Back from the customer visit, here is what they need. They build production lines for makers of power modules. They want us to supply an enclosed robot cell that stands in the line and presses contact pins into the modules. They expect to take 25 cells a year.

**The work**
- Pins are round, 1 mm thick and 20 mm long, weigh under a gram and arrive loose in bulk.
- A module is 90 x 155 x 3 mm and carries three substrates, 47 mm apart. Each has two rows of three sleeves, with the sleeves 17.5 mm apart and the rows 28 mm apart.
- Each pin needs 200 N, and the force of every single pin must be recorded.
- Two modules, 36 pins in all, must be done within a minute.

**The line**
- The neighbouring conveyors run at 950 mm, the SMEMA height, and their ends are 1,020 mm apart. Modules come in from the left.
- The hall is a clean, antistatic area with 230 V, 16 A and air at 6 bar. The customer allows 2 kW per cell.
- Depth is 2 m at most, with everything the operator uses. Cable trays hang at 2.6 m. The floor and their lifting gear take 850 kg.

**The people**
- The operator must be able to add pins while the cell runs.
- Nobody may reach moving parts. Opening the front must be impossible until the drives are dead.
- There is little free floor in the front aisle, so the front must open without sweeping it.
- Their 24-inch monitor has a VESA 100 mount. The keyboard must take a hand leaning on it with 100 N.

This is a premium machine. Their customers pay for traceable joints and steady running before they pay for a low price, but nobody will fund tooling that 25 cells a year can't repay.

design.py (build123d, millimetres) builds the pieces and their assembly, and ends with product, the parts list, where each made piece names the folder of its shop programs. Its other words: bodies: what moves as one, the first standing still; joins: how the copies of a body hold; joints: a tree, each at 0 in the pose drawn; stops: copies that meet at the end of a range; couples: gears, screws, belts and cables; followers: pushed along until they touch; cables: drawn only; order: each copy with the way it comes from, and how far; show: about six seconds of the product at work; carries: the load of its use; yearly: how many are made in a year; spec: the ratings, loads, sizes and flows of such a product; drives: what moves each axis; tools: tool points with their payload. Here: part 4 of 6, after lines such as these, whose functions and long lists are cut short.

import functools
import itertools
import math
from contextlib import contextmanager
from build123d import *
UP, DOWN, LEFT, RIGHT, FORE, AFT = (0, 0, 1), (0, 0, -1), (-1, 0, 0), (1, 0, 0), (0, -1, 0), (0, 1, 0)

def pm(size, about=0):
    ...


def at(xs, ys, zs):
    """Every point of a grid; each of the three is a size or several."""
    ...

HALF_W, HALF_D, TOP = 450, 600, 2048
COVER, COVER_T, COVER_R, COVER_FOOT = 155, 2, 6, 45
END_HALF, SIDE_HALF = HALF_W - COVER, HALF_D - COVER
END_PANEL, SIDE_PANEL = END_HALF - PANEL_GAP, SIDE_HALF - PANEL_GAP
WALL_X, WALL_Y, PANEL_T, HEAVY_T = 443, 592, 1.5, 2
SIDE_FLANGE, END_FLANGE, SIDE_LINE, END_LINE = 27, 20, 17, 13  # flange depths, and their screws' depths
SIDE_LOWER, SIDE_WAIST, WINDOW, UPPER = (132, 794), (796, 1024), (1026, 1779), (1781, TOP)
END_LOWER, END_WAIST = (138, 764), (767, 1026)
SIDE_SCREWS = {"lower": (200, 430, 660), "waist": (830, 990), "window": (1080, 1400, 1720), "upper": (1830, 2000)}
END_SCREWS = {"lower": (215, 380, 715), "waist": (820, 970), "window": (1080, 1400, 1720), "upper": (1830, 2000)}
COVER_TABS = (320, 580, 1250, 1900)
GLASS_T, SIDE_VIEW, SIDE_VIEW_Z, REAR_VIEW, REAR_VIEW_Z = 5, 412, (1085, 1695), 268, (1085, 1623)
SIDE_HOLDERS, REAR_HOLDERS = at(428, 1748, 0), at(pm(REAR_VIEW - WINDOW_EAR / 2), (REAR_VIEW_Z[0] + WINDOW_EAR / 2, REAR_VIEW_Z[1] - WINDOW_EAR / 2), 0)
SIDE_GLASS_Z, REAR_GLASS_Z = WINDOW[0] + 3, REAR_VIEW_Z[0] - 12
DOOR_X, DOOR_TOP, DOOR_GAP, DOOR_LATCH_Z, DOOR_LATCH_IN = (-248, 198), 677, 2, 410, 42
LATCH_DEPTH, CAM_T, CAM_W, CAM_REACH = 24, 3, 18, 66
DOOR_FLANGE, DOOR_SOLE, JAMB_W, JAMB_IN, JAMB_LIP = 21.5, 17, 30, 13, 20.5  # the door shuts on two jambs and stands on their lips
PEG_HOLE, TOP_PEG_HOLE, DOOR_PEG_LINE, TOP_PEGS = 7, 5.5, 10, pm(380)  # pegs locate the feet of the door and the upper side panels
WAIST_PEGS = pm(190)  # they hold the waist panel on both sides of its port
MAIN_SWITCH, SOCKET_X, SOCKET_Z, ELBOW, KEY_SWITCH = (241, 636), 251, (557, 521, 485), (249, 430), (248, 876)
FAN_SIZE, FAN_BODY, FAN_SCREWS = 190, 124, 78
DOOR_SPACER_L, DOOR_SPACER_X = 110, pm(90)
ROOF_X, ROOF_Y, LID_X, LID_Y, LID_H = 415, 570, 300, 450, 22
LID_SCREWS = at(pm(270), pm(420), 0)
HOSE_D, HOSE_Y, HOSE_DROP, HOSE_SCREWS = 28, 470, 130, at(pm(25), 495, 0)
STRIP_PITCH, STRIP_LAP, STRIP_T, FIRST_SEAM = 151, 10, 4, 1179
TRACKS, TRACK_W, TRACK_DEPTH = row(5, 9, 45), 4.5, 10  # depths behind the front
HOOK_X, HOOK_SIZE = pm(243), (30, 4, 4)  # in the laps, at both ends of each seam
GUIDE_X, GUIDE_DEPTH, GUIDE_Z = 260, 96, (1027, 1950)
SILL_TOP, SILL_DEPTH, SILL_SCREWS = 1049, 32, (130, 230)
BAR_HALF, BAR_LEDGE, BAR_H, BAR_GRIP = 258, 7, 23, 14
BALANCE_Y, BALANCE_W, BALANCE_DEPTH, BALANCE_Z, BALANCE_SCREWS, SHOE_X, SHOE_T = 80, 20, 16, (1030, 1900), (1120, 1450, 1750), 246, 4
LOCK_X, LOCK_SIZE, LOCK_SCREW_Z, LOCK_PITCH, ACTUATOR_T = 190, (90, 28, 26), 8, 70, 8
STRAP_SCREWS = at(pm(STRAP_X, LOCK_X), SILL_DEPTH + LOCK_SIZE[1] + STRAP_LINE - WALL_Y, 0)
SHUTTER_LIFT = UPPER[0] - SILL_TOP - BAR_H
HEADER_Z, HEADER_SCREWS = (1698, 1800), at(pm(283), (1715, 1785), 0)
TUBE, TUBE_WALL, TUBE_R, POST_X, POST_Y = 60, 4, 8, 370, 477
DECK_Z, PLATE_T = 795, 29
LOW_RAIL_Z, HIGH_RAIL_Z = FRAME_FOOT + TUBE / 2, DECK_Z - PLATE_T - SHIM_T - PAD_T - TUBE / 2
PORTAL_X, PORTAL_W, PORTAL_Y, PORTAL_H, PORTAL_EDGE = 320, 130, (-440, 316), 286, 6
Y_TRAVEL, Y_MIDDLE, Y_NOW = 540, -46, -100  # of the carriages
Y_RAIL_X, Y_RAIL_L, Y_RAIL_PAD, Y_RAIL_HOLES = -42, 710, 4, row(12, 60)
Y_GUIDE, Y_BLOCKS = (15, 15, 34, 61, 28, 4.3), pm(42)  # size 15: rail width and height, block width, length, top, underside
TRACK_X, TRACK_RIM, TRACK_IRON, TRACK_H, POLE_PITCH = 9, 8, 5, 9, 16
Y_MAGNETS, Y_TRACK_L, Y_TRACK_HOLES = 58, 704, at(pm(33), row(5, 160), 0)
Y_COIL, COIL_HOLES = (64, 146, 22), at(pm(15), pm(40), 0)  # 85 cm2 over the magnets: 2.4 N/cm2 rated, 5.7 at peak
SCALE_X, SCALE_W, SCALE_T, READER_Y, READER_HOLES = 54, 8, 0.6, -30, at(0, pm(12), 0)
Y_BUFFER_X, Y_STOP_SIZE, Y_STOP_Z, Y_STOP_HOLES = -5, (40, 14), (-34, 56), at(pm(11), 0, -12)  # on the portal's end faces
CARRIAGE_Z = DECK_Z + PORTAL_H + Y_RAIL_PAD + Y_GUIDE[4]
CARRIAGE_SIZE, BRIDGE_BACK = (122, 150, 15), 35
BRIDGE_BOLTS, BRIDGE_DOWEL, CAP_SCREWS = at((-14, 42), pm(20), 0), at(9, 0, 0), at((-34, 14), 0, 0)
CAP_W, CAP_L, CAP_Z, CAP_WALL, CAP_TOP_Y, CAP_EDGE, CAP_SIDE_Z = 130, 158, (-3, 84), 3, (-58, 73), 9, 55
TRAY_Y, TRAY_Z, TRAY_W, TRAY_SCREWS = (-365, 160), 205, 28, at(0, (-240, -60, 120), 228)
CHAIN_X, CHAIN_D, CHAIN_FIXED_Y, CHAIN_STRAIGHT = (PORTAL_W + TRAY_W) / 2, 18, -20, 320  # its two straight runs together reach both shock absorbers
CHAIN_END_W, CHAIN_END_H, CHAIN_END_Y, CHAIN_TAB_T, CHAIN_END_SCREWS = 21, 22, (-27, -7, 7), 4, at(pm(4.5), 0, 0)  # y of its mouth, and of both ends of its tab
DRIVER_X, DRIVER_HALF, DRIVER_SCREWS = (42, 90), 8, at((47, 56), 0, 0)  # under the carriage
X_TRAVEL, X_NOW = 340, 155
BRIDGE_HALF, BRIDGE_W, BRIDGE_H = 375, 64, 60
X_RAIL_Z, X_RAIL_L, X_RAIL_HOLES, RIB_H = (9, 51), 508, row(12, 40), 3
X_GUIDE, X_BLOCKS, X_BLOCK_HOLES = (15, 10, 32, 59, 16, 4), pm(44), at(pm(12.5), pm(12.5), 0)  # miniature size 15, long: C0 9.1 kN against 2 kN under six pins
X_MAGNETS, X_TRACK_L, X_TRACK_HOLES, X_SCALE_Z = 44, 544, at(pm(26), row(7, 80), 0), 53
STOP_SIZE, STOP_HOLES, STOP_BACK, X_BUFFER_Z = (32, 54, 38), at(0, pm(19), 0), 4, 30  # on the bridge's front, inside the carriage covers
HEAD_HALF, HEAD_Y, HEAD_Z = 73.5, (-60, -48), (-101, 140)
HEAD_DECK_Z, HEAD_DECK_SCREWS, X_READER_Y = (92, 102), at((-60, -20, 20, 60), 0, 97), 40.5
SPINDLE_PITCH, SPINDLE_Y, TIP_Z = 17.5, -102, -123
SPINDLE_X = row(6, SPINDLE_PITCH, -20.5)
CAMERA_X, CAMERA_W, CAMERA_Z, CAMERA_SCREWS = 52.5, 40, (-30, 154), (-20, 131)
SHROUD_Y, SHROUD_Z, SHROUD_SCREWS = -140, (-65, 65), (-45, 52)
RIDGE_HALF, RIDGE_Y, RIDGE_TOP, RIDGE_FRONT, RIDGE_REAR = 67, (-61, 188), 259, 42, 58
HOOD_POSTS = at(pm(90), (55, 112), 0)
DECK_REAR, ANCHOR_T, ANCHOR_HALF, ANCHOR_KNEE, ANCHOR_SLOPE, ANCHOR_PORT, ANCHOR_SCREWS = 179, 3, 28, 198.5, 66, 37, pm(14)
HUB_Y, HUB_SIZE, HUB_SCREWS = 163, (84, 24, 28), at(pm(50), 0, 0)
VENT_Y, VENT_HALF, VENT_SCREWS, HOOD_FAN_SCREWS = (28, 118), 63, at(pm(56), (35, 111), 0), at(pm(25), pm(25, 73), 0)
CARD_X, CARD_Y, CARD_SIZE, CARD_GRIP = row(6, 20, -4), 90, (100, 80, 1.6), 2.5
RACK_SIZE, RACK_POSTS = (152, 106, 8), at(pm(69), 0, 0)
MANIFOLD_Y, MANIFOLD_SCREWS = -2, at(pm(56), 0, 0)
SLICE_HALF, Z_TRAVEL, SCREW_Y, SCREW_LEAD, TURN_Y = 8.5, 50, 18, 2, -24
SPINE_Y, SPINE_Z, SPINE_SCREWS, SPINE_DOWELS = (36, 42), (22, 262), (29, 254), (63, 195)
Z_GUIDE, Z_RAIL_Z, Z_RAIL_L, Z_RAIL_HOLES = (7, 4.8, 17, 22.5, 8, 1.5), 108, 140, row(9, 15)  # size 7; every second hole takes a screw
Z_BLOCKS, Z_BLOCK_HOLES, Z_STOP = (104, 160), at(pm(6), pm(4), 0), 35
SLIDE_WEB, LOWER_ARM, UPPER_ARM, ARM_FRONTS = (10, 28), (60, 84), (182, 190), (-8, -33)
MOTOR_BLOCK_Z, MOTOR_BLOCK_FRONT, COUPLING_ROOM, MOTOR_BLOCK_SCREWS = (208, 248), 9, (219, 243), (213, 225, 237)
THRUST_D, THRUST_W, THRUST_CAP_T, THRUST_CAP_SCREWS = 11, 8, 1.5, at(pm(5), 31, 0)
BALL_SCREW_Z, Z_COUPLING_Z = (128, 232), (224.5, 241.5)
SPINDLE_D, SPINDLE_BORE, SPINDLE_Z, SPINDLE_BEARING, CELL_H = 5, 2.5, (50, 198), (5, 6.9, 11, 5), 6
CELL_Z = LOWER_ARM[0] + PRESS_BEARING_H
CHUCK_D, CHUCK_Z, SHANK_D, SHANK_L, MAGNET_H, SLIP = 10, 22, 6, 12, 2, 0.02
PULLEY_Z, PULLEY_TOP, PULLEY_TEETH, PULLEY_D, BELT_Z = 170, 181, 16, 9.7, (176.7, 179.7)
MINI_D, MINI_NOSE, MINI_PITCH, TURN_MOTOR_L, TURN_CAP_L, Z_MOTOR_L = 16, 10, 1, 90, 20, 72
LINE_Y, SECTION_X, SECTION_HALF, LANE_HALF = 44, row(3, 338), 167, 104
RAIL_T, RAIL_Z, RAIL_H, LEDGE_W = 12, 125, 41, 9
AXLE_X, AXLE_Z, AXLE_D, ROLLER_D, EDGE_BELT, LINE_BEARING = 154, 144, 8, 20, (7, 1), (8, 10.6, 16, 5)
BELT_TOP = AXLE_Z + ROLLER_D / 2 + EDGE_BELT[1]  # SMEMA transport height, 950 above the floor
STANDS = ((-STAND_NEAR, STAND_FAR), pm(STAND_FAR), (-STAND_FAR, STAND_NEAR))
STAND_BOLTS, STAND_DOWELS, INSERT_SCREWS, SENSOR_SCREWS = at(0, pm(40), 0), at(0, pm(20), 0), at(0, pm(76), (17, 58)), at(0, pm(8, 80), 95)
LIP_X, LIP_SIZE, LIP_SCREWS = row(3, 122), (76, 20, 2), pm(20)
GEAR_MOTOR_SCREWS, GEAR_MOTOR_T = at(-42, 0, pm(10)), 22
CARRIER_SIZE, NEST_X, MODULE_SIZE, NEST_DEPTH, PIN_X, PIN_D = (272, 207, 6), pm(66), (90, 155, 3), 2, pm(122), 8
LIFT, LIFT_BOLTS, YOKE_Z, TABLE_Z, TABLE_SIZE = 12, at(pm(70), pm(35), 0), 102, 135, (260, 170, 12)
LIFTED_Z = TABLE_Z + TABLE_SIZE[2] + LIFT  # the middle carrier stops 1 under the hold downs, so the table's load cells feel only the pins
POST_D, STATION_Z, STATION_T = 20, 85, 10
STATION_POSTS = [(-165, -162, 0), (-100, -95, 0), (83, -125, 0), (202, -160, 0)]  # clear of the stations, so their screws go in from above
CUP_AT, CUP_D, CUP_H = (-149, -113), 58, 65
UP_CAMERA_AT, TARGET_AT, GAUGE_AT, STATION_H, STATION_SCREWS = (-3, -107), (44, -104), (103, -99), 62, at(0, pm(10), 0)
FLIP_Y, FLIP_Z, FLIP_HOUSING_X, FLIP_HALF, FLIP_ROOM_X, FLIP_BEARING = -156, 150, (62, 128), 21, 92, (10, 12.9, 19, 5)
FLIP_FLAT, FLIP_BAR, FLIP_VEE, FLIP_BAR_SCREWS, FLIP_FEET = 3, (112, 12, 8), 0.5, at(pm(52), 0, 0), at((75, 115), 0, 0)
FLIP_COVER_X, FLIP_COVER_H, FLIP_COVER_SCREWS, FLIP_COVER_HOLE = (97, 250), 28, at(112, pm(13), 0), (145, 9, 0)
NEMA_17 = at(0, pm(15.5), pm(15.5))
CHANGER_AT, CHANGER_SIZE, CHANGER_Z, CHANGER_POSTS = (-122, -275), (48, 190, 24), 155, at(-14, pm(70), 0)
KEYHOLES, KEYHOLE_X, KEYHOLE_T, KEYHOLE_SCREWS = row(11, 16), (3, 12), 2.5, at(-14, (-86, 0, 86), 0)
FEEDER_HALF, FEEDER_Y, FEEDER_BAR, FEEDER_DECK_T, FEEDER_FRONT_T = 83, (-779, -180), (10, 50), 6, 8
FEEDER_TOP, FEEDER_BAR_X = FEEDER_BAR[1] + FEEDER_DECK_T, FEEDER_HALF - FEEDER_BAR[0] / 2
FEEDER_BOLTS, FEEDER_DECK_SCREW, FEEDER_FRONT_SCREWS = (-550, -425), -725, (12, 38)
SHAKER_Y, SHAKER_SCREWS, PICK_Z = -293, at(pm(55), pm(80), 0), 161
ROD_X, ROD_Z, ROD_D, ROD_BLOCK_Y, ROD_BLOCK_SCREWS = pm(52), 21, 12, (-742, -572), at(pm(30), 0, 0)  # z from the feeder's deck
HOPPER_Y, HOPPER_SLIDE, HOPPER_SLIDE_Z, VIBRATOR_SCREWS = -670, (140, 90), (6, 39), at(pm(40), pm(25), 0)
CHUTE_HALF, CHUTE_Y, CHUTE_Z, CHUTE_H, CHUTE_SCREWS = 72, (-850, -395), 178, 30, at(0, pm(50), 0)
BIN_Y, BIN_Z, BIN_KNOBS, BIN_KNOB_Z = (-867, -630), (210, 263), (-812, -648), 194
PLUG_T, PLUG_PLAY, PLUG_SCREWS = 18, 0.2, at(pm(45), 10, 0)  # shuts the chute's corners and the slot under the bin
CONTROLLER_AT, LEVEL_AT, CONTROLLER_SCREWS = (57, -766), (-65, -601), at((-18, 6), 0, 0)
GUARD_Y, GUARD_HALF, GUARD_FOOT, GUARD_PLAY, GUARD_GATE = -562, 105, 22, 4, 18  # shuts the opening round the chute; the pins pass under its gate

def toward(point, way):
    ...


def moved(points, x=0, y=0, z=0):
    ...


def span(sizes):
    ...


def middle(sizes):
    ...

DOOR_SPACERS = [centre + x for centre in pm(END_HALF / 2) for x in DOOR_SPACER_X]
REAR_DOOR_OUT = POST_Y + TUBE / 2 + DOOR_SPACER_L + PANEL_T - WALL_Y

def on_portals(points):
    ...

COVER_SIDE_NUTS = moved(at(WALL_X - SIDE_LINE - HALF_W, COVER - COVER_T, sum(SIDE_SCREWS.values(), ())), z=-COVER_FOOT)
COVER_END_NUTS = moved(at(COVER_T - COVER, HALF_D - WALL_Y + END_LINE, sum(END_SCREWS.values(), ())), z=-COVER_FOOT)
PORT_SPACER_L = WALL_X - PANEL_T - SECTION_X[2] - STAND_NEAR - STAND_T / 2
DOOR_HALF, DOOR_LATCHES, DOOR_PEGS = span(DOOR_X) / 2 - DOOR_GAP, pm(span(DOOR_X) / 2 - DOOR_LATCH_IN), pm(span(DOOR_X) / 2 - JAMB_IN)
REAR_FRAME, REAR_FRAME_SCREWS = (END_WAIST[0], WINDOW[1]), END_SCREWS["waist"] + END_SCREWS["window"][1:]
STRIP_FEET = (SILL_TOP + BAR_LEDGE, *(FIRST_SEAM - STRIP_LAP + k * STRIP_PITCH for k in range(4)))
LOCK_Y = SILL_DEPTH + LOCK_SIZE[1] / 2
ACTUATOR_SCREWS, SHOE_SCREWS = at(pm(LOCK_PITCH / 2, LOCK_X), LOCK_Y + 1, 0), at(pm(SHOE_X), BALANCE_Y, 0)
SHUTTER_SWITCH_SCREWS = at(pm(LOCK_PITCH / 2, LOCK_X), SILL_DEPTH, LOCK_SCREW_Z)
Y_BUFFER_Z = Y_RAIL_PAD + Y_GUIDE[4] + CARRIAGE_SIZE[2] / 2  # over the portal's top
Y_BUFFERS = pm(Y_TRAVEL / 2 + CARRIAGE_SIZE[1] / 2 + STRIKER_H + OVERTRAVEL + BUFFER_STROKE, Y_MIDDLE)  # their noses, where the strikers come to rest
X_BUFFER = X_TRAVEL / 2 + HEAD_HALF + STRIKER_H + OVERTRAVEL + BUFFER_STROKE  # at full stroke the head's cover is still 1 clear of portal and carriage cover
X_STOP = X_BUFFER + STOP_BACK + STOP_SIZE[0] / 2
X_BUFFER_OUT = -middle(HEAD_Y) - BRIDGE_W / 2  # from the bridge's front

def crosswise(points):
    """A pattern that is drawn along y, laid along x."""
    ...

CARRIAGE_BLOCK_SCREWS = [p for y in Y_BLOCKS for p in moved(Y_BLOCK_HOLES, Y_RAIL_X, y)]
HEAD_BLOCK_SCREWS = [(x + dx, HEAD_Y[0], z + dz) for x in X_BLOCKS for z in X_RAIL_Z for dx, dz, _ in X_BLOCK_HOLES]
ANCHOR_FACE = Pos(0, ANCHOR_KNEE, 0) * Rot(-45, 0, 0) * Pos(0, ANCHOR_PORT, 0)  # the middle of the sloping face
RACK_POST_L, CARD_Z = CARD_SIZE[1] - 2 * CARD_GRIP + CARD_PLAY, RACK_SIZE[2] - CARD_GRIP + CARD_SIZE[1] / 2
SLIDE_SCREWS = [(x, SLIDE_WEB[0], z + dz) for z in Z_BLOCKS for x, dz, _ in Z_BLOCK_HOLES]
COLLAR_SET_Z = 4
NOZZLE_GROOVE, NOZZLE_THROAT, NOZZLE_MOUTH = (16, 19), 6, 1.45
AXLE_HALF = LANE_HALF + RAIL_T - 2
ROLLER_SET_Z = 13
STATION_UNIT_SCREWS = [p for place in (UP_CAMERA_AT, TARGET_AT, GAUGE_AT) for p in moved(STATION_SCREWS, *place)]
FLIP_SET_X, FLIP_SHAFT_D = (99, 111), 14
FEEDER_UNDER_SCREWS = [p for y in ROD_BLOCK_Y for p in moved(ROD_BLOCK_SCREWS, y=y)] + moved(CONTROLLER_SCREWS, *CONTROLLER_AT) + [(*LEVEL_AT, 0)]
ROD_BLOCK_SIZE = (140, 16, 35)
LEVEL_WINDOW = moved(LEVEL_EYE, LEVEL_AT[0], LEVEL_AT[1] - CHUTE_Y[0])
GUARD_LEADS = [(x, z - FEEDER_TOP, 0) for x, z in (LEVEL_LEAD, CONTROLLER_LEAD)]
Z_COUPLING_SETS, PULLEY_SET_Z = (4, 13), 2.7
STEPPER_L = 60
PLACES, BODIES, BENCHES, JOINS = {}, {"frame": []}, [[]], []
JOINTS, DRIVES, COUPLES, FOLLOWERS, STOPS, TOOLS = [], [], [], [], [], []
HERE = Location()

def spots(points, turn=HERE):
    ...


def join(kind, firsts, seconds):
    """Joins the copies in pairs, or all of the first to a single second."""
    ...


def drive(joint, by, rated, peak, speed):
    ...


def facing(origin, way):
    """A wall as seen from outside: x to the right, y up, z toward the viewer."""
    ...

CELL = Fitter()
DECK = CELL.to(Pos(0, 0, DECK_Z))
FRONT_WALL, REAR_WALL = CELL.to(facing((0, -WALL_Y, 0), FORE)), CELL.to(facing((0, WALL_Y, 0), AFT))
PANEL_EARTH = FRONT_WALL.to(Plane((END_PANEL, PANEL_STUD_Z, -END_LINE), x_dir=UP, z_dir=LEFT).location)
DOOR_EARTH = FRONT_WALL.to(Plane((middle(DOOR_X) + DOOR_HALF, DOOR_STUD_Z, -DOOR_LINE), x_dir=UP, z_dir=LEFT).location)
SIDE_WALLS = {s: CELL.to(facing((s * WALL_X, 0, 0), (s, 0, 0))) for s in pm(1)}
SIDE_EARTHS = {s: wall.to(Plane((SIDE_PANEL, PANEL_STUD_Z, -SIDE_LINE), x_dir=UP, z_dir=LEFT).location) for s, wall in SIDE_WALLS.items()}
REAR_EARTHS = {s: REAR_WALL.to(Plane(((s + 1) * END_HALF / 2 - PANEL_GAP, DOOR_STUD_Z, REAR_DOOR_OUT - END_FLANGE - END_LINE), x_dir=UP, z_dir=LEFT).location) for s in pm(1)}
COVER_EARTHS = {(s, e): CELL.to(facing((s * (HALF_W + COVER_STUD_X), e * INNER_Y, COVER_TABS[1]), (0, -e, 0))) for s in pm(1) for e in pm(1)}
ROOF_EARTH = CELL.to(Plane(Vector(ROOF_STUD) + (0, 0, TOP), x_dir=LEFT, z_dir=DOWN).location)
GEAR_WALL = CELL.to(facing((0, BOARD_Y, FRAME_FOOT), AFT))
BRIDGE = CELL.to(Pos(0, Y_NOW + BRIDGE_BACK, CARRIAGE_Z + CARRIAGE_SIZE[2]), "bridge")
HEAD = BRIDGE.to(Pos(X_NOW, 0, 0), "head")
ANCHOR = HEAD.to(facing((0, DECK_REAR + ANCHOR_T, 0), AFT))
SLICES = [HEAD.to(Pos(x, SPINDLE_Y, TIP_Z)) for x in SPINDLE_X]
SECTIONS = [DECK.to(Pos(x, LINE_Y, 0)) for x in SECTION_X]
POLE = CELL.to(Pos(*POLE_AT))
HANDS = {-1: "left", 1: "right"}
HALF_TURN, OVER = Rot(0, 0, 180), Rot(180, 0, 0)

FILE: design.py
def fit_section(k):
    """One section of the conveyor. Its motor stands at the rear on the right; the last section is turned round."""
    section = SECTIONS[k].to(HALF_TURN if k == 2 else HERE)
    shafts = ((AXLE_X, "Drive shaft", f"drive shaft {k + 1}"), (-AXLE_X, "Idler shaft", f"idler shaft {k + 1}"))
    rollers, rings, axles = {}, {}, {}
    with section.aside(f"section {k + 1}", ([(0, 0, 8), (0, -25, 0), (-420, 0, 0)], UP, [(0, 0, 8), (-420, 0, 0)])[k], 60):
        for e in (1, -1):
            with section.aside(f"rail {k + 1} {'rear' if e > 0 else 'front'}", (0, e, 0), 30):
                section.put("Conveyor rail", Rot(0, 0, 90 - 90 * e) * Pos(0, LANE_HALF, RAIL_Z))
                for x, _, body in shafts:
                    rings[x, e] = section.bearing("Conveyor bearing", toward((x, e * LANE_HALF, AXLE_Z), (0, e, 0)), (0, -e, 0), body)[1]
            for x, name, body in shafts if e > 0 else ():
                turning = section.to(body=body)
                axles[x] = turning.put(name, toward((x, -AXLE_HALF, AXLE_Z), AFT), FORE, 50)
                for side in (1, -1):
                    roller = turning.to(Plane((x, side * LANE_HALF, AXLE_Z), x_dir=UP, z_dir=(0, -side, 0)).location)
                    rollers[x, side] = roller.put("Belt roller", HERE, (0, 0, side), 240 if side > 0 else 30)
                    roller.screw("Set screw M4x4", at(AXLE_D / 2 + 4, 0, ROLLER_SET_Z), LEFT)
        for (x, _), ring in rings.items():
            join("glue", ring, axles[x])  # retaining compound
        belts = section.put("Edge belt", [Pos(0, y + EDGE_BELT[0] / 2, AXLE_Z) * Rot(90, 0, 0) for y in pm(LANE_HALF - 5)], "wound")
    SECTIONS[k].screw("Cap screw M4x30", at(STANDS[k], pm(LANE_HALF + RAIL_T / 2), RAIL_Z + RAIL_H - 20), DOWN)
    motor = section.to(Pos(AXLE_X, LANE_HALF + RAIL_T, AXLE_Z))
    output = motor.to(body=shafts[0][2])
    unit = motor.put("Conveyor motor", HERE, AFT, 32) + output.put("Conveyor motor output", together=True)
    motor.screw("Cap screw M4x10", moved(GEAR_MOTOR_SCREWS, y=4), FORE)
    output.screw("Set screw M3x3", at(0, GEAR_MOTOR_T + 4, AXLE_D / 2 + 3), DOWN)
    for (x, _, body), name in zip(shafts, ("conveyor", "idler")):
        section.joint(f"{name} {k + 1}", "hinge", body, (x, 0, AXLE_Z), FORE if k == 2 else AFT)
    drive(f"conveyor {k + 1}", unit, 0.6, 1.2, 1400)  # 250 mm/s at the belt
    COUPLES.append({"follows": f"idler {k + 1}", "drive": f"conveyor {k + 1}", "between": rollers[-AXLE_X, 1] + rollers[AXLE_X, 1], "belt": belts[1]})
    carrier = section.to(Pos(0, 0, LIFTED_Z), "carrier") if k == 1 else SECTIONS[k].to(Pos(0, 0, BELT_TOP))
    with carrier.aside(f"carrier {k + 1}", (k - 1, 0, 0) if k != 1 else UP, 320 if k != 1 else 30):
        tray = carrier.put("Carrier")
        join("rests", carrier.put("Power module", spots(at(NEST_X, 0, CARRIER_SIZE[2] - NEST_DEPTH))), tray)
    if k != 1:
        JOINS.extend([tray[0], belt, "rests"] for belt in belts)
        return
    for turn in (HERE, HALF_TURN):
        rail = section.to(turn * Pos(0, LANE_HALF + RAIL_T / 2, RAIL_Z + RAIL_H))
        rail.put("Hold down", spots(at(LIP_X, RAIL_T / 2 - LIP_SIZE[1] / 2, 0)))
        rail.screw("Button screw M3x8", at([x + dx for x in LIP_X for dx in LIP_SCREWS], 0, LIP_SIZE[2]), DOWN)
    section.to(body="lift").joint("carrier", "slide", "carrier", (0, 0, LIFTED_Z), UP, (0, BELT_TOP + LIFT - LIFTED_Z), lifts_off=True, comes_out=True)
    FOLLOWERS.append({"joint": "carrier", "between": tray + belts[:1], "toward": -1})  # as the table sinks, the belts take it off the pins


def fit_stations():
    under, plate = DECK.to(Pos(0, 0, STATION_Z)), DECK.to(Pos(0, 0, STATION_Z + STATION_T))
    fixed = DECK.to(Pos(0, FLIP_Y, FLIP_Z))
    turning, along = fixed.to(body="flipper"), Plane((0, 0, 0), x_dir=AFT, z_dir=RIGHT).location
    with under.aside("stations", UP, 60):  # the head's camera teaches the controller where each one stands
        under.put("Station plate")
        plate.put("Reject cup", Pos(*CUP_AT))
        plate.screw("Cap screw M5x35", [(*CUP_AT, 25)], DOWN)
        plate.put("Upward camera", Pos(*UP_CAMERA_AT))
        target = plate.put("Target block", Pos(*TARGET_AT))
        join("glue", plate.put("Target glass", Pos(*TARGET_AT, STATION_H - 2)), target)
        plate.put("Reference cell", Pos(*GAUGE_AT))
        under.screw("Cap screw M4x16", STATION_UNIT_SCREWS, UP)
        with fixed.aside("flipper"):
            fixed.put("Flipper housing")
            fixed.bearing("Flipper bearing", toward((FLIP_HOUSING_X[0], 0, 0), RIGHT), LEFT, "flipper")
            fixed.bearing("Flipper bearing", toward((FLIP_ROOM_X, 0, 0), LEFT), RIGHT, "flipper")
            turning.put("Flipper shaft", along, LEFT, 45)
            turning.put("Flipper coupling", Pos(FLIP_ROOM_X, 0, 0) * along, RIGHT, 40)
            motor = fixed.put("Flipper motor", Pos(FLIP_HOUSING_X[1], 0, 0), RIGHT, 26)
            motor += turning.put("Flipper motor shaft", toward((FLIP_HOUSING_X[1] - 22, 0, 0), RIGHT), together=True)
            fixed.screw("Cap screw M3x65", moved(NEMA_17, FLIP_HOUSING_X[1] + STEPPER_L), LEFT)
            turning.screw("Set screw M4x5", [(FLIP_SET_X[0], 0, 10), (FLIP_SET_X[1], 0, 7.5)], DOWN)
            turning.put("Flipper bar", Pos(0, 0, FLIP_FLAT))
            turning.screw("Button screw M3x16", moved(FLIP_BAR_SCREWS, z=FLIP_FLAT + FLIP_BAR[2]), DOWN)
            turning.put("Hose barb", toward((0, 0, -FLIP_SHAFT_D / 2), DOWN), DOWN, 6)
        under.screw("Cap screw M5x20", moved(FLIP_FEET, y=FLIP_Y), UP)
    under.screw("Cap screw M6x16", moved(STATION_POSTS, z=STATION_T - 6.5), DOWN, (0, 0, 80))
    fixed.put("Flipper cover", Pos(0, 0, FLIP_HALF + PANEL_T), UP, FLIP_COVER_H + 5)
    fixed.screw("Button screw M3x8", moved(FLIP_COVER_SCREWS, z=FLIP_HALF + PANEL_T), DOWN)
    fixed.joint("flipper", "hinge", "flipper", (FLIP_ROOM_X, 0, 0), RIGHT, (0, 90))
    drive("flipper", motor, 0.3, 0.45, 400)
    changer = DECK.to(Pos(*CHANGER_AT, CHANGER_Z))
    changer.put("Changer body")
    changer.screw("Cap screw M6x25", moved(CHANGER_POSTS, z=CHANGER_SIZE[2] - 10), DOWN)
    keyholes = changer.to(Pos(0, 0, CHANGER_SIZE[2]))
    rack = keyholes.put("Keyhole plate")
    keyholes.screw("Button screw M3x8", moved(KEYHOLE_SCREWS, z=KEYHOLE_T), DOWN)
    join("rests", keyholes.put("Nozzle", spots(at(KEYHOLE_X[0], KEYHOLES[:4], KEYHOLE_T - NOZZLE_GROOVE[1])), [(span(KEYHOLE_X), 0, 0), (0, 0, 25)]), rack)


def fit_feeder():
    top, front = DECK.to(Pos(0, 0, FEEDER_TOP)), DECK.to(facing((0, FEEDER_Y[0] - FEEDER_FRONT_T, 0), FORE))
    slide, chute = top.to(Pos(0, HOPPER_Y, 0)), DECK.to(Pos(0, CHUTE_Y[0], CHUTE_Z + HEAVY_T))
    DECK.put("Feeder bar", spots(at(pm(FEEDER_BAR_X), FEEDER_Y[0], 0)))
    with DECK.aside("feeder"):
        DECK.put("Feeder deck", Pos(0, FEEDER_Y[0], FEEDER_BAR[1]))
        top.put("Flexible feeder", Pos(0, SHAKER_Y, 0))
        top.put("Pick plate", Pos(0, SHAKER_Y, 0), together=True)
        top.put("Rod block", spots(at(0, ROD_BLOCK_Y, 0)))
        slide.put("Hopper slide")
        top.put("Guide rod", [toward((x, ROD_BLOCK_Y[0] - ROD_BLOCK_SIZE[1] / 2, ROD_Z), AFT) for x in ROD_X], FORE, 200)
        top.screw("Set screw M4x8", at(ROD_X, ROD_BLOCK_Y, ROD_Z + ROD_D / 2 + 8), DOWN)
        slide.put("Clamp knob", toward((ROD_X[0] - ROD_D / 2 - 14, 0, ROD_Z), LEFT), LEFT, 16)
        top.put("Feed controller", Pos(*CONTROLLER_AT))
        top.put("Level sensor", Pos(*LEVEL_AT))
        DECK.screw("Cap screw M5x16", moved(moved(SHAKER_SCREWS, y=SHAKER_Y) + FEEDER_UNDER_SCREWS, z=FEEDER_BAR[1]), UP)
    guard = top.to(facing((0, GUARD_Y, 0), FORE))
    with guard.aside("feeder guard", AFT):
        sheet = guard.put("Feeder guard")
        join("snap", guard.put("Grommet", spots(GUARD_LEADS), UP, 8), sheet)
    top.screw("Cap screw M5x70", at(pm(FEEDER_BAR_X), FEEDER_BOLTS[0], PANEL_T) + at(pm(FEEDER_BAR_X), FEEDER_BOLTS[1], 0), DOWN)
    top.screw("Cap screw M5x16", at(pm(FEEDER_BAR_X), FEEDER_DECK_SCREW, 0), DOWN)
    front.put("Feeder front")
    front.screw("Flat screw M4x16", at(pm(FEEDER_BAR_X), FEEDER_FRONT_SCREWS, 0), DOWN)
    slide.put("Hopper vibrator", Pos(0, 0, HOPPER_SLIDE_Z[1]))
    slide.screw("Cap screw M4x12", moved(VIBRATOR_SCREWS, z=HOPPER_SLIDE_Z[1] + 6), DOWN)
    with chute.aside("chute", [(0, GUARD_Y - CHUTE_Y[1] - 10, 0), (0, 0, 60)]):
        tray = chute.put("Hopper chute")
        join("glue", chute.put("Sensor window", spots(moved(LEVEL_WINDOW, z=-HEAVY_T))), tray)  # flush, in epoxy
        chute.put("Chute plug", Pos(0, HEAVY_T, 0))
        chute.screw("Button screw M4x10", moved(PLUG_SCREWS, 0, HEAVY_T, -HEAVY_T), UP)
        for s in pm(1):
            DECK.clinch(at(s * (CHUTE_HALF - HEAVY_T), BIN_KNOBS, BIN_KNOB_Z), (-s, 0, 0), tray)
    chute.screw("Button screw M5x10", moved(CHUTE_SCREWS, y=HOPPER_Y - CHUTE_Y[0]), DOWN)
    with DECK.aside("bin"):
        bin_front = DECK.put("Bin front", facing((0, BIN_Y[0], BIN_Z[0]), FORE))
        walls = [DECK.put("Bin wall", facing((s * CHUTE_HALF + PANEL_T * (s > 0), BIN_Y[0], BIN_Z[0]), RIGHT), (s, 0, 0))[0] for s in pm(1)]
    join("weld", walls, bin_front)  # TIG, along both corners
    for s in pm(1):
        DECK.put("Bin knob", [toward((s * (CHUTE_HALF + PANEL_T), y, BIN_KNOB_Z), (s, 0, 0)) for y in BIN_KNOBS], (s, 0, 0), 8)
    join("rests", DECK.put("Hopper lid", Pos(0, BIN_Y[0], BIN_Z[1] + PANEL_T), UP, 60) * 2, walls)


def fit_track(fixed, holes, name):
    """The magnet track of one linear motor, along the fitter's y."""
    track = fixed.put(f"{name} magnet track")
    fixed.screw("Button screw M4x12", moved(holes, z=TRACK_IRON), DOWN)
    return track


def fit_chain_end(sheet, t):
    """An end link on a sheet, whose face is z = 0; its screws come through the sheet."""
    sheet.put("Chain end")
    sheet.screw("Button screw M3x6", moved(CHAIN_END_SCREWS, z=-t), UP)

def fit_y_axis(s):
    hand = lambda points: [(s * x, y, z) for x, y, z in points]
    top = DECK.to(Pos(s * PORTAL_X, Y_MIDDLE, PORTAL_H))
    rail, carriage = top.to(Pos(s * Y_RAIL_X, 0, Y_RAIL_PAD)), CELL.to(Pos(s * PORTAL_X, Y_NOW, CARRIAGE_Z), "bridge")
    track = fit_track(top.to(Pos(s * TRACK_X, 0, 0)), Y_TRACK_HOLES, "Y")
    rail.put("Y rail")
    rail.screw("Cap screw M4x20", at(0, Y_RAIL_HOLES, Y_GUIDE[1] - 5.3), DOWN)
    for y in Y_BLOCKS:
        rail.to(body="bridge").put("Y block", Pos(0, Y_NOW - Y_MIDDLE + y, 0), AFT, 490)
    join("glue", top.put("Y scale", Pos(s * SCALE_X, READER_Y, 0)), [f"Portal {HANDS[s]}-1"])
    t = CARRIAGE_SIZE[2]
    with carriage.aside(f"carriage {HANDS[s]}"):
        plate = carriage.put(f"Y carriage {HANDS[s]}")
        join("press", carriage.put("Dowel 8x20", spots(hand(moved(BRIDGE_DOWEL, 0, BRIDGE_BACK, t - 10)))), plate)
        for e in pm(1):
            carriage.put("Striker", toward((s * Y_BUFFER_X, e * CARRIAGE_SIZE[1] / 2, t / 2), (0, e, 0)), (0, e, 0), 10)
        coil = carriage.put("Motor coil", Pos(s * TRACK_X, 0, 0), DOWN)
        carriage.screw("Cap screw M5x16", moved(COIL_HOLES, s * TRACK_X, 0, t - 5.5), DOWN)
        carriage.put("Y read head", Pos(s * SCALE_X, READER_Y, 0), DOWN)
        carriage.screw("Cap screw M3x16", moved(READER_HOLES, s * SCALE_X, READER_Y, t - 4), DOWN)
        carriage.put("Chain driver", Rot(0, 0, 90 - 90 * s), DOWN)
        carriage.screw("Button screw M3x8", hand(moved(DRIVER_SCREWS, z=-HEAVY_T)), UP)
        fit_chain_end(carriage.to(Pos(s * CHAIN_X, 0, -HEAVY_T) * Rot(0, 180, 0)), HEAVY_T)
    carriage.screw("Cap screw M4x16", hand(moved(CARRIAGE_BLOCK_SCREWS, z=t - 4.5)), DOWN)
    for e, end, nose in zip(pm(1), PORTAL_Y, Y_BUFFERS):
        stop, inside = DECK.to(Pos(s * (PORTAL_X + Y_BUFFER_X), end, PORTAL_H) * Rot(0, 0, 90 - 90 * e)), abs(end - nose)
        with stop.aside(f"end stop {HANDS[s]} {'rear' if e > 0 else 'front'}", UP, 100):
            stop.put("Y end stop")
            stop.buffer(toward((0, -inside, Y_BUFFER_Z), FORE), inside + Y_STOP_SIZE[1])
        stop.screw("Cap screw M6x25", moved(Y_STOP_HOLES, y=Y_STOP_SIZE[1]), FORE)
    side = DECK.to(Pos(s * (PORTAL_X + PORTAL_W / 2), 0, 0))
    with side.aside(f"chain tray {HANDS[s]}", (s, 0, 0)):
        side.put("Chain tray", Pos(0, middle(TRAY_Y), TRAY_Z) * Rot(0, 0, -90 * s))
        fit_chain_end(side.to(Pos(s * TRAY_W / 2, CHAIN_FIXED_Y, TRAY_Z)), PANEL_T)
    side.screw("Button screw M4x8", moved(TRAY_SCREWS, s * PANEL_T), (-s, 0, 0))
    return track + coil


def fit_bridge():
    with BRIDGE.aside("bridge", UP, 80):
        beam = BRIDGE.put("Bridge")
        for z in X_RAIL_Z:
            rail = BRIDGE.to(Plane((0, -BRIDGE_W / 2, z), x_dir=DOWN, z_dir=FORE).location)
            rail.put("X rail")
            rail.screw("Cap screw M3x12", at(0, X_RAIL_HOLES, X_GUIDE[1] - 4.5), DOWN)
            for x in X_BLOCKS:
                rail.to(body="head").put("X block", Pos(0, X_NOW + x, 0), AFT, 310)
        track = fit_track(BRIDGE.to(Pos(0, 0, BRIDGE_H) * Rot(0, 0, -90)), X_TRACK_HOLES, "X")
        join("glue", BRIDGE.put("X scale", Plane((0, BRIDGE_W / 2, X_SCALE_Z), x_dir=UP, z_dir=AFT).location, AFT), beam)
        for s in pm(1):
            stop = BRIDGE.to(Plane((s * X_STOP, -BRIDGE_W / 2, X_BUFFER_Z), x_dir=(s, 0, 0), z_dir=FORE).location)
            with stop.aside(f"end stop {HANDS[s]}"):
                stop.put("End stop")
                stop.buffer(toward((X_BUFFER - X_STOP, 0, X_BUFFER_OUT), LEFT), STOP_BACK + STOP_SIZE[0])
            stop.screw("Cap screw M5x35", moved(STOP_HOLES, z=STOP_SIZE[2] - 13), DOWN)
    BRIDGE.screw("Cap screw M6x50", on_portals(moved(BRIDGE_BOLTS, z=BRIDGE_H - 22)), DOWN)
    for s in pm(1):
        cap = CELL.to(Pos(s * PORTAL_X, Y_NOW, CARRIAGE_Z), "bridge")
        cap.put(f"Carriage cover {HANDS[s]}", HERE, UP, 95)
        cap.screw("Button screw M4x16", [(s * x, BRIDGE_BACK, CAP_Z[1]) for x, _, _ in CAP_SCREWS], DOWN)
        cap.screw("Button screw M4x20", at(s * CAP_W / 2, BRIDGE_BACK, CAP_SIDE_Z), (-s, 0, 0))
    return track


def fit_slice(k):
    fixed = SLICES[k - 1]
    slide, screw, spindle, rotor = (fixed.to(body=f"{body} {k}") for body in ("slide", "ball screw", "spindle", "turning rotor"))
    rail = fixed.to(facing((0, SPINE_Y[0], Z_RAIL_Z), FORE))
    with fixed.aside(f"slice {k}", FORE, 30):
        fixed.put("Spine")
        rail.put("Z rail")
        rail.screw("Cap screw M2x6", at(0, Z_RAIL_HOLES[::2], Z_GUIDE[1] - 2.3), DOWN)
        for z in Z_BLOCKS[::-1]:
            rail.to(body=slide.body).put("Z block", Pos(0, z - Z_RAIL_Z, 0), FORE, 160)
        fixed.screw("Cap screw M3x5", at(0, SPINE_Y[0], Z_STOP), AFT)  # its head keeps the blocks on the rail
        slide.put("Slide", HERE, FORE)
        slide.screw("Cap screw M2x20", SLIDE_SCREWS, AFT)
        nut = slide.put("Ball nut", Pos(0, SCREW_Y, UPPER_ARM[1]), UP, 10)
        with fixed.aside(f"press drive {k}", UP, 140):
            fixed.put("Motor block")
            fixed.bearing("Thrust bearing", Pos(0, SCREW_Y, MOTOR_BLOCK_Z[0]), DOWN, screw.body)
            fixed.put("Bearing cap", Pos(0, 0, MOTOR_BLOCK_Z[0]), DOWN)
            fixed.screw("Cap screw M2x6", moved(THRUST_CAP_SCREWS, z=MOTOR_BLOCK_Z[0] - THRUST_CAP_T), UP)
            screw.put("Lock nut", Pos(0, SCREW_Y, MOTOR_BLOCK_Z[0] + THRUST_W), [(0, 0, 8), (0, -25, 0)])
            screw.put("Screw coupling", Pos(0, SCREW_Y, Z_COUPLING_Z[0]) * HALF_TURN, FORE)
            thread = screw.put("Ball screw", Pos(0, SCREW_Y, 0), DOWN)
            motor = fixed.put("Press motor", Pos(0, SCREW_Y, MOTOR_BLOCK_Z[1]), UP, 20)
            motor += screw.put("Press motor shaft", Pos(0, SCREW_Y, MOTOR_BLOCK_Z[1]), together=True)
            screw.screw("Set screw M3x4", [(0, SCREW_Y - 4 - r, Z_COUPLING_Z[0] + z) for r, z in zip((2, 1.5), Z_COUPLING_SETS)], AFT)
        fixed.screw("Cap screw M3x8", at(0, SPINE_Y[1] - 3.2, MOTOR_BLOCK_SCREWS), FORE)
        driven = spindle.put("Spindle pulley", Pos(0, 0, PULLEY_Z), FORE, 50)
        spindle.put("Bearing spacer", Pos(0, 0, PULLEY_TOP), UP, 14)
        slide.bearing("Spindle bearing", Pos(0, 0, UPPER_ARM[1] - SPINDLE_BEARING[3]), UP, spindle.body)
        with spindle.aside(f"spindle {k}", DOWN, 145):
            chuck = spindle.put("Chuck", Pos(0, 0, CHUCK_Z))
            magnet = spindle.put("Ring magnet", Pos(0, 0, CHUCK_Z + SHANK_L), DOWN, 18)
            tube = spindle.put("Spindle", Pos(0, 0, SPINDLE_Z[0]), UP, 18)
            join("glue", magnet + tube, chuck)  # retaining compound, which also seals the vacuum
            spindle.put("Press bearing shaft washer", Pos(0, 0, LOWER_ARM[0]), UP, 145)  # the press force goes from the chuck through it and the load cell into the slide
            slide.put("Press bearing housing washer", Pos(0, 0, LOWER_ARM[0]), together=True)
            slide.put("Ring load cell", Pos(0, 0, CELL_Z), UP, 145)
            join("glue", slide.bearing("Spindle bearing", Pos(0, 0, CELL_Z + CELL_H + 0.1), UP, spindle.body, 145)[1], tube)  # its outer ring floats
        spindle.put("Spindle collar", Pos(0, 0, UPPER_ARM[1]), UP, 12)
        spindle.screw("Set screw M2x3", at(SPINDLE_D / 2 + 3, 0, (UPPER_ARM[1] + COLLAR_SET_Z, PULLEY_Z + PULLEY_SET_Z)), LEFT)
        spindle.put("Vacuum swivel", Pos(0, 0, SPINDLE_Z[1]), UP, 8)
        turner = slide.put("Turning motor", Pos(0, TURN_Y, UPPER_ARM[1]), UP, 24)
        turner += rotor.put("Turning motor shaft", Pos(0, TURN_Y, UPPER_ARM[1]), together=True)
        slide.put("Turning encoder", Pos(0, TURN_Y, UPPER_ARM[1] + TURN_MOTOR_L), together=True)
        driver = rotor.put("Motor pulley", Pos(0, TURN_Y, PULLEY_Z), DOWN, 15)
        rotor.screw("Set screw M2x3", at(4.5, TURN_Y, PULLEY_Z + PULLEY_SET_Z), LEFT)
        belt = slide.put("Toothed belt", Pos(0, TURN_Y / 2, BELT_Z[0]) * Rot(0, 0, 90), "wound")  # a closed belt, looped over the pulley before the spindle goes through
        nozzle = spindle.put("Nozzle", HERE, DOWN, 15)  # after a change, the upward camera finds the angle of its vee
        join("magnet", nozzle, magnet)
    fixed.screw("Cap screw M3x16", at(0, SPINE_Y[1] + span(HEAD_Y), SPINE_SCREWS), FORE)
    fixed.joint(f"z{k}", "slide", slide.body, (0, SLIDE_WEB[1], middle(Z_BLOCKS)), UP, (-Z_TRAVEL, 0))
    fixed.joint(f"ball screw {k}", "hinge", screw.body, (0, SCREW_Y, MOTOR_BLOCK_Z[0]), UP)
    slide.joint(f"spindle {k}", "hinge", spindle.body, (0, 0, LOWER_ARM[0]), UP, pm(180))
    slide.joint(f"turning rotor {k}", "hinge", rotor.body, (0, TURN_Y, UPPER_ARM[1]), UP)
    COUPLES.append({"follows": f"ball screw {k}", "drive": f"z{k}", "ratio": -360 / SCREW_LEAD, "between": thread + nut, "unit": True})
    COUPLES.append({"follows": f"turning rotor {k}", "drive": f"spindle {k}", "between": driver + driven, "belt": belt[0]})
    drive(f"z{k}", motor, 215, 320, 300)  # 16 mN m at 2.4 A x 5.3 x 0.9, on a lead of 2 at 0.9; it presses for 0.6 s in each cycle of 8 s
    drive(f"spindle {k}", turner, 0.08, 0.15, 1080)
    TOOLS.append({"on": nozzle[0], "at": fixed.point((0, 0, 0)), "payload_kg": 0.01})


def fit_head():
    deck = HEAD.to(Pos(0, 0, HEAD_DECK_Z[1]))
    with HEAD.aside("head plate", FORE):
        plate = HEAD.put("Head plate")
        join("press", HEAD.put("Dowel 3x12", [toward(p, AFT) for p in at(SPINDLE_X, HEAD_Y[0] - 5, [TIP_Z + z for z in SPINE_DOWELS])], FORE, 10), plate)
        for s in pm(1):
            HEAD.put("Striker", toward((s * HEAD_HALF, middle(HEAD_Y), X_BUFFER_Z), (s, 0, 0)), (s, 0, 0), 10)
    HEAD.screw("Cap screw M3x12", moved(HEAD_BLOCK_SCREWS, y=3.5), AFT)
    with HEAD.aside("head deck", UP, 60):
        HEAD.put("Head deck")
        coil = HEAD.put("X motor coil", Pos(0, 0, HEAD_DECK_Z[0]) * Rot(0, 0, 90), DOWN)
        deck.screw("Cap screw M5x12", moved(crosswise(COIL_HOLES), z=-5.5), DOWN)
        HEAD.put("X read head", Pos(0, X_READER_Y, HEAD_DECK_Z[0]) * Rot(0, 0, 90), DOWN)
        deck.screw("Cap screw M3x12", moved(crosswise(READER_HOLES), 0, X_READER_Y, -3.5), DOWN)
    HEAD.screw("Cap screw M4x20", moved(HEAD_DECK_SCREWS, y=HEAD_Y[0] + 4.5), AFT)
    for k in range(len(SPINDLE_X)):
        fit_slice(k + 1)
    HEAD.put("Camera bracket", Pos(CAMERA_X, HEAD_Y[0], 0), FORE)
    HEAD.put("Head camera", Pos(CAMERA_X, SPINDLE_Y, 0), FORE)
    HEAD.screw("Cap screw M4x40", at(CAMERA_X, HEAD_Y[1], CAMERA_SCREWS), FORE)
    HEAD.put("Head cover", facing((0, SHROUD_Y, 0), FORE), FORE, 100)
    for s in pm(1):
        HEAD.screw("Flat screw M3x8", at(s * (HEAD_HALF + HEAVY_T), middle(HEAD_Y), SHROUD_SCREWS), (-s, 0, 0))
    deck.put("Valve manifold", Pos(0, MANIFOLD_Y, 0))
    deck.screw("Cap screw M4x20", moved(MANIFOLD_SCREWS, 0, MANIFOLD_Y, 14), DOWN)
    rack, rack_top = deck.to(Pos(0, CARD_Y, 0)), 2 * RACK_SIZE[2] + RACK_POST_L
    rack.put("Card rack")
    rack.put("Slice board", [Plane((x - CARD_SIZE[2] / 2, 0, CARD_Z), x_dir=AFT, z_dir=RIGHT).location for x in CARD_X])
    rack.put("Rack post", spots(moved(RACK_POSTS, z=RACK_SIZE[2])))
    rack.put("Card rack", Pos(0, 0, rack_top) * OVER)
    rack.screw("Cap screw M4x100", moved(RACK_POSTS, z=rack_top), DOWN)
    deck.put("Power hub", Pos(0, HUB_Y, 0))
    deck.screw("Button screw M4x10", moved(HUB_SCREWS, 0, HUB_Y, 3), DOWN)
    with ANCHOR.aside("conduit anchor", UP, 60):
        ANCHOR.put("Conduit anchor")
        panel_mount(ANCHOR.to(ANCHOR_FACE), "Conduit fitting", at(0, 0, 0), "Panel nut M32", ANCHOR_T)
    ANCHOR.screw("Button screw M4x12", at(ANCHOR_SCREWS, middle(HEAD_DECK_Z), 0), DOWN)
    grille = HEAD.to(Pos(0, 0, RIDGE_TOP))
    with HEAD.aside("hood", UP, 200):
        hood = HEAD.put("Hood ridge")
        for s, hand in HANDS.items():
            wing = HEAD.put(f"Hood wing {hand}", HERE, (s, 0, 0))
            join("glue", wing, hood)  # acrylic adhesive
            join("press", deck.put("Insert M4x8", spots([p for p in HOOD_POSTS if p[0] * s > 0], OVER), DOWN, 10), wing)  # knurled, and melted in
        with grille.aside("vent"):
            grille.put("Vent grille")
            grille.put("Hood fan", Pos(0, middle(VENT_Y), 0), DOWN)
            grille.screw("Button screw M3x10", moved(HOOD_FAN_SCREWS, z=PANEL_T), DOWN)
        grille.screw("Tapping screw 2.9x9.5", moved(VENT_SCREWS, z=PANEL_T), DOWN)
    HEAD.screw("Cap screw M4x16", moved(HOOD_POSTS, z=HEAD_DECK_Z[0]), UP, (0, 0, -30))
    return coil


def fit_gantry():
    """At a stop the drives brake before they lose power. If that fails, the shock absorbers take the head's 18 J or the bridge's 12 J."""
    motors = [fit_y_axis(s) for s in pm(1)]
    CELL.joint("y", "slide", "bridge", BRIDGE.point((0, 0, 0)), AFT, pm(Y_TRAVEL / 2, Y_MIDDLE - Y_NOW))
    drive("y", motors[0], 400, 960, 1000)
    track = fit_bridge()
    BRIDGE.joint("x", "slide", "head", (X_NOW, -BRIDGE_W / 2, BRIDGE_H / 2), RIGHT, pm(X_TRAVEL / 2, -X_NOW))
    drive("x", track + fit_head(), 200, 480, 2000)


def flange_screws(wall, half, heights, line, inward=20):
    for s in pm(1):
        wall.screw("Button screw M4x6", at(s * (half - PANEL_T), heights, -line), (s, 0, 0), *[(-s * 35, 0, 0)] * (min(heights) > UPPER[0]), (0, 0, -inward))


def panel_mount(wall, name, points, nut, t=PANEL_T):
    """Parts that go through a panel and take a nut behind it."""
    wall.put(name, spots(points), UP, 45)
    wall.put(nut, spots(moved(points, z=-t), OVER), DOWN, 45)


def fit_latches(wall, points):
    """Two quarter-turn latches, shut; each cam swings up to open. Gives their hinges."""
    hinges = []
    for s, point in zip(pm(1), points):
        body = f"latch {len(PLACES.get('Latch', [])) + 1}"
        turning = wall.to(Pos(*point) * Rot(0, 0, 90 - 90 * s), body)
        pair = wall.put("Latch", Pos(*point) * Rot(0, 0, 45 - 45 * s), UP, 45) + turning.put("Latch insert", together=True)
        wall.put("Panel nut M22", Pos(*point) * Pos(0, 0, -PANEL_T) * OVER, DOWN, 45)
        wall.joint(body, "hinge", body, point, (0, 0, s), (0, 90), holds_by=pair)
        STOPS.extend({"joint": body, "at": angle, "between": pair[::-1]} for angle in (0, 90))
        hinges.append(turning)
    return hinges


def fit_cams(hinges):
    for turning in hinges:
        turning.put("Latch cam", Pos(0, 0, -LATCH_DEPTH), [(-40, 0, 0), (0, 0, -20)])
        turning.screw("Button screw M5x10", at(0, 0, -LATCH_DEPTH - CAM_T), UP)


def fit_shutter():
    front = CELL.to(Pos(0, -WALL_Y, 0))
    for s in pm(1):
        front.put(f"Shutter guide {HANDS[s]}", Pos(s * GUIDE_X, 0, GUIDE_Z[0]), (-s, 0, 0))
        front.screw("Cap screw M4x25", at(s * (GUIDE_X + 15), END_LINE, END_SCREWS["window"]), (s, 0, 0), (-s * 20, 0, 0))
    sill = front.to(Pos(0, 0, END_WAIST[1]))
    sill.put("Sill")
    sill.screw("Button screw M4x10", at([s * x for s in pm(1) for x in SILL_SCREWS], END_LINE, -PANEL_T), UP, (0, 30, 0))
    sill.put("Shutter switch", Pos(LOCK_X, SILL_DEPTH, 0), AFT)
    front.to(facing((LOCK_X, SILL_DEPTH + LOCK_SIZE[1], DECK_Z), FORE)).put("Lock strap", HERE, DOWN)
    sill.screw("Cap screw M4x40", moved(SHUTTER_SWITCH_SCREWS, y=LOCK_SIZE[1] + HEAVY_T), FORE)
    DECK.screw("Button screw M5x10", moved(STRAP_SCREWS, z=HEAVY_T), DOWN)
    moving = front.to(Pos(0, 0, SILL_TOP), "shutter")
    with moving.aside("shutter bar"):
        bar = moving.put("Shutter bar")
        moving.put("Shutter actuator", Pos(LOCK_X, LOCK_Y + 1, 0), DOWN)
        moving.screw("Cap screw M4x10", moved(ACTUATOR_SCREWS, z=4.2 - ACTUATOR_T), UP)
    for s in pm(1):
        side = Pos(s * GUIDE_X, BALANCE_Y, 0) * Rot(0, 0, 90 - 90 * s)
        balance = front.to(side).put("Shutter balance", HERE, UP, span(GUIDE_Z) + 10) + moving.put("Balance shoe", side * Pos(0, 0, BAR_LEDGE), together=True)
        front.to(side).screw("Button screw M4x12", at(BALANCE_DEPTH - 1.5, 0, BALANCE_SCREWS), RIGHT, (-15, 0, 0))
    moving.screw("Button screw M4x10", moved(SHOE_SCREWS, z=BAR_LEDGE + SHOE_T), DOWN)
    header = FRONT_WALL.to(Pos(0, 0, -GUIDE_DEPTH))
    header.put("Shutter header", Pos(0, HEADER_Z[0], 0), DOWN)
    header.screw("Button screw M4x12", moved(HEADER_SCREWS, z=-PANEL_T), UP)
    reach = (STRIP_T + HOOK_SIZE[1]) / 2
    for k, (y, foot) in list(enumerate(zip(TRACKS, STRIP_FEET)))[::-1]:
        pane = front.to(body=f"strip {k + 1}" if k else "shutter")
        with pane.aside(f"strip {k + 1}", UP, GUIDE_Z[1] - foot + 10):
            strip = pane.put("Shutter strip" if k else "Lowest strip", facing((0, y + STRIP_T / 2, foot), FORE))
            if k:
                join("glue", pane.put("Strip hook", spots(at(HOOK_X, y - reach, foot)), FORE), strip)  # UV glass adhesive
            if k < len(TRACKS) - 1:
                join("glue", pane.put("Strip hook", spots(at(HOOK_X, y + reach, FIRST_SEAM + k * STRIP_PITCH - HOOK_SIZE[2])), AFT), strip)
        if k:
            front.joint(pane.body, "slide", pane.body, (0, y, foot), UP, (0, STRIP_FEET[0] + SHUTTER_LIFT - foot), lifts_off=True)
            FOLLOWERS.append({"joint": pane.body, "between": strip + bar, "toward": -1})
        else:
            join("glue", strip, bar)
    # It weighs 20 N when shut and 55 N with all strips. The two springs lift 38 N and their brakes hold 24 N, so it stays at any height and moves with 42 N at most.
    front.joint("shutter", "slide", "shutter", (0, TRACKS[0], SILL_TOP), UP, (0, SHUTTER_LIFT), holds_by=balance)
    STOPS.append({"joint": "shutter", "at": 0, "between": bar + ["Sill-1"]})
    STOPS.append({"joint": "shutter", "at": SHUTTER_LIFT, "between": bar + ["Upper end panel-1"]})


def fit_front():
    front, latches = FRONT_WALL, at([middle(DOOR_X) + x for x in DOOR_LATCHES], DOOR_LATCH_Z, 0)
    with front.aside("lower front", UP, 80):
        panel, jambs = front.put("Lower front panel", Pos(0, END_LOWER[0], 0)), []
        for x in DOOR_PEGS:
            foot = front.to(Pos(middle(DOOR_X) + x, END_LOWER[0], 0))
            jambs += foot.put("Door jamb", Pos(0, 0, -DOOR_FLANGE), FORE)
            join("press", foot.put("Peg", toward((0, -HEAVY_T, -DOOR_PEG_LINE), AFT), FORE, 10), jambs[-1:])
        join("weld", jambs, panel)  # stitch welds along the flanges' edges
        PANEL_EARTH.earth(panel)
        front.put("Main switch plate", Pos(*MAIN_SWITCH))
        front.put("Main switch knob", Pos(*MAIN_SWITCH), together=True)
        front.put("Main switch block", Pos(*MAIN_SWITCH, -PANEL_T), DOWN)
        panel_mount(front, "Network socket", at(SOCKET_X, SOCKET_Z[:2], 0), "Panel nut M22")
        panel_mount(front, "USB socket", at(SOCKET_X, SOCKET_Z[2], 0), "Panel nut M22")
        panel_mount(front, "Conduit elbow", [(*ELBOW, 0)], "Panel nut M32")
        with front.aside("door", [(0, 10, 0), (0, 0, 60)]):
            DOOR_EARTH.earth(front.put("Door", Pos(middle(DOOR_X), END_LOWER[0], 0)))
            hinges = fit_latches(front, latches)
        BENCHES[-1][-1]["turn"] = {"at": front.point((0, END_LOWER[0], 0)), "axis": list(RIGHT), "angle": 12}  # set on its pegs and swung shut
        fit_cams(hinges)
    flange_screws(front, END_PANEL, END_SCREWS["lower"][:2], END_LINE, inward=150)
    flange_screws(front, END_PANEL, END_SCREWS["lower"][2:], END_LINE)
    for s in pm(1):
        front.put(f"Front waist {HANDS[s]}", Pos(0, END_WAIST[0], 0))
    flange_screws(front, END_PANEL, END_SCREWS["waist"], END_LINE)
    panel_mount(front, "Key switch", [(*KEY_SWITCH, 0)], "Thin nut M16x1")
    fit_shutter()


def fit_side(s):
    wall = SIDE_WALLS[s]
    with wall.aside(f"lower panel {HANDS[s]}"):
        lower = wall.put("Lower side panel", Pos(0, SIDE_LOWER[0], 0))
        SIDE_EARTHS[s].earth(lower)
        join("press", wall.put("Peg", [toward(point, AFT) for point in at(WAIST_PEGS, SIDE_LOWER[1] - PANEL_T, -SIDE_LINE)], FORE, 10), lower)  # self-clinching studs
    wall.put(f"Waist panel {HANDS[s]}", Pos(0, SIDE_WAIST[0], 0), [(0, 6, 0), (0, 0, 110)])
    flange_screws(wall, SIDE_PANEL, SIDE_SCREWS["lower"] + SIDE_SCREWS["waist"], SIDE_LINE)
    port, screws = wall.to(Pos(s * LINE_Y, DECK_Z, 0)), [(y, z, 0) for _, y, z in INSERT_SCREWS]
    port.put("Port spacer", spots(moved(screws, z=-PANEL_T - PORT_SPACER_L)), UP, 50)
    port.put("Port insert")
    port.screw("Cap screw M4x50", screws, DOWN)
    with wall.aside(f"window frame {HANDS[s]}"):
        frame = wall.put("Window frame", Pos(0, WINDOW[0], -GLASS_T))
        join("press", wall.put("Peg", [toward(point, AFT) for point in at(TOP_PEGS, WINDOW[1] - PANEL_T, -SIDE_LINE)], FORE, 10), frame)
        join("press", wall.put("Glass stud", spots(moved(SIDE_HOLDERS, z=-GLASS_T - PANEL_T)), DOWN, 14), frame)
    flange_screws(wall, SIDE_PANEL, SIDE_SCREWS["window"], SIDE_LINE)
    join("glue", wall.put("Side window", Pos(0, SIDE_GLASS_Z, -GLASS_T)), frame)  # structural glazing tape
    wall.put("Glass holder", spots(SIDE_HOLDERS), UP, 8)
    wall.put("Upper side panel", Pos(0, UPPER[0], 0), [(0, 8, 0), (0, 0, 40)])
    flange_screws(wall, SIDE_PANEL, SIDE_SCREWS["upper"], SIDE_LINE)


def fit_rear():
    wall, heights = REAR_WALL, (LOW_RAIL_Z, HIGH_RAIL_Z)
    with wall.aside("rear window"):
        frame = wall.put("Rear frame", Pos(0, REAR_FRAME[0], 0))
        join("press", wall.put("Glass stud", spots(REAR_HOLDERS, OVER), UP, 14), frame)
        join("glue", wall.put("Rear window", Pos(0, REAR_GLASS_Z, -PANEL_T - GLASS_T), DOWN), frame)
        wall.put("Glass holder", spots(moved(REAR_HOLDERS, z=-PANEL_T - GLASS_T), OVER), DOWN, 8)
    flange_screws(wall, END_PANEL, REAR_FRAME_SCREWS, END_LINE)
    wall.put("Door spacer", spots(at(DOOR_SPACERS, heights, REAR_DOOR_OUT - PANEL_T - DOOR_SPACER_L)), UP, 12)
    for s in pm(1):
        door = wall.to(Pos(s * END_HALF / 2, END_LOWER[0], REAR_DOOR_OUT))
        with door.aside(f"rear door {HANDS[s]}", UP, 100):
            REAR_EARTHS[s].earth(door.put("Rear door"))
            door.put("Filter fan", Pos(0, span(END_LOWER) / 2, 0), UP, 60)
            door.screw("Button screw M4x8", at(pm(FAN_SCREWS), pm(FAN_SCREWS, span(END_LOWER) / 2), -PANEL_T), UP)
    wall.screw("Button screw M6x10", at(DOOR_SPACERS, heights, REAR_DOOR_OUT), DOWN)

def fit_cabinet():
    corners = list(itertools.product(pm(1), pm(1)))
    for s, e in corners:
        corner, hand = CELL.to(Pos(s * HALF_W, e * HALF_D, COVER_FOOT) * Rot(0, 0, 90 + 90 * e)), -s * e
        with CELL.aside(f"corner cover {HANDS[s]} {'rear' if e > 0 else 'front'}", (s, 0, 0), 170):
            cover = corner.put(f"Corner cover {HANDS[hand]}")
            for nuts, way in ((COVER_SIDE_NUTS, FORE), (COVER_END_NUTS, (hand, 0, 0))):
                corner.clinch([(hand * x, y, z) for x, y, z in nuts], way, cover)
            COVER_EARTHS[s, e].earth(cover, COVER_T)
        CELL.screw("Button screw M6x12", at(s * POST_X, e * SIDE_HALF, COVER_TABS), (0, e, 0), (0, -e * 20, 0), (s * 110, 0, 0))
    fit_front()
    for s in pm(1):
        fit_side(s)
    fit_rear()
    for wall in (FRONT_WALL, REAR_WALL):
        wall.put("Upper end panel", Pos(0, UPPER[0], 0))
        flange_screws(wall, END_PANEL, END_SCREWS["upper"], END_LINE)
    roof = CELL.to(Pos(0, 0, TOP))
    with roof.aside("roof", UP, HOSE_DROP + 60):
        sheet = roof.put("Roof")
        roof.clinch(moved(LID_SCREWS, z=-HEAVY_T), DOWN, sheet)
        ROOF_EARTH.earth(sheet, HEAVY_T)
        bracket = roof.to(Pos(0, HOSE_Y, -HEAVY_T))
        with bracket.aside("hose bracket", DOWN):
            plate = bracket.put("Hose bracket")
            roof.clinch(moved(HOSE_SCREWS, z=-2 * HEAVY_T), DOWN, plate)
        roof.screw("Button screw M4x6", HOSE_SCREWS, DOWN)
        panel_mount(bracket.to(toward((0, 0, -HOSE_DROP), FORE)), "Conduit fitting", at(0, 0, 0), "Panel nut M32", HEAVY_T)
        roof.put("Lid spacer", spots(LID_SCREWS))
        roof.put("Roof lid", Pos(0, 0, LID_H))
        roof.screw("Button screw M4x30", moved(LID_SCREWS, z=LID_H), DOWN)
    roof.put("Corner cap", [Pos(s * HALF_W, e * HALF_D, HEAVY_T / 2) * Rot(90 + 90 * e, 90 - 90 * s, 0) for s, e in corners])
    roof.screw("Hex screw M12x16", [(s * POST_X, e * POST_Y, HEAVY_T) for s, e in corners if (s, e) != (1, -1)], DOWN)
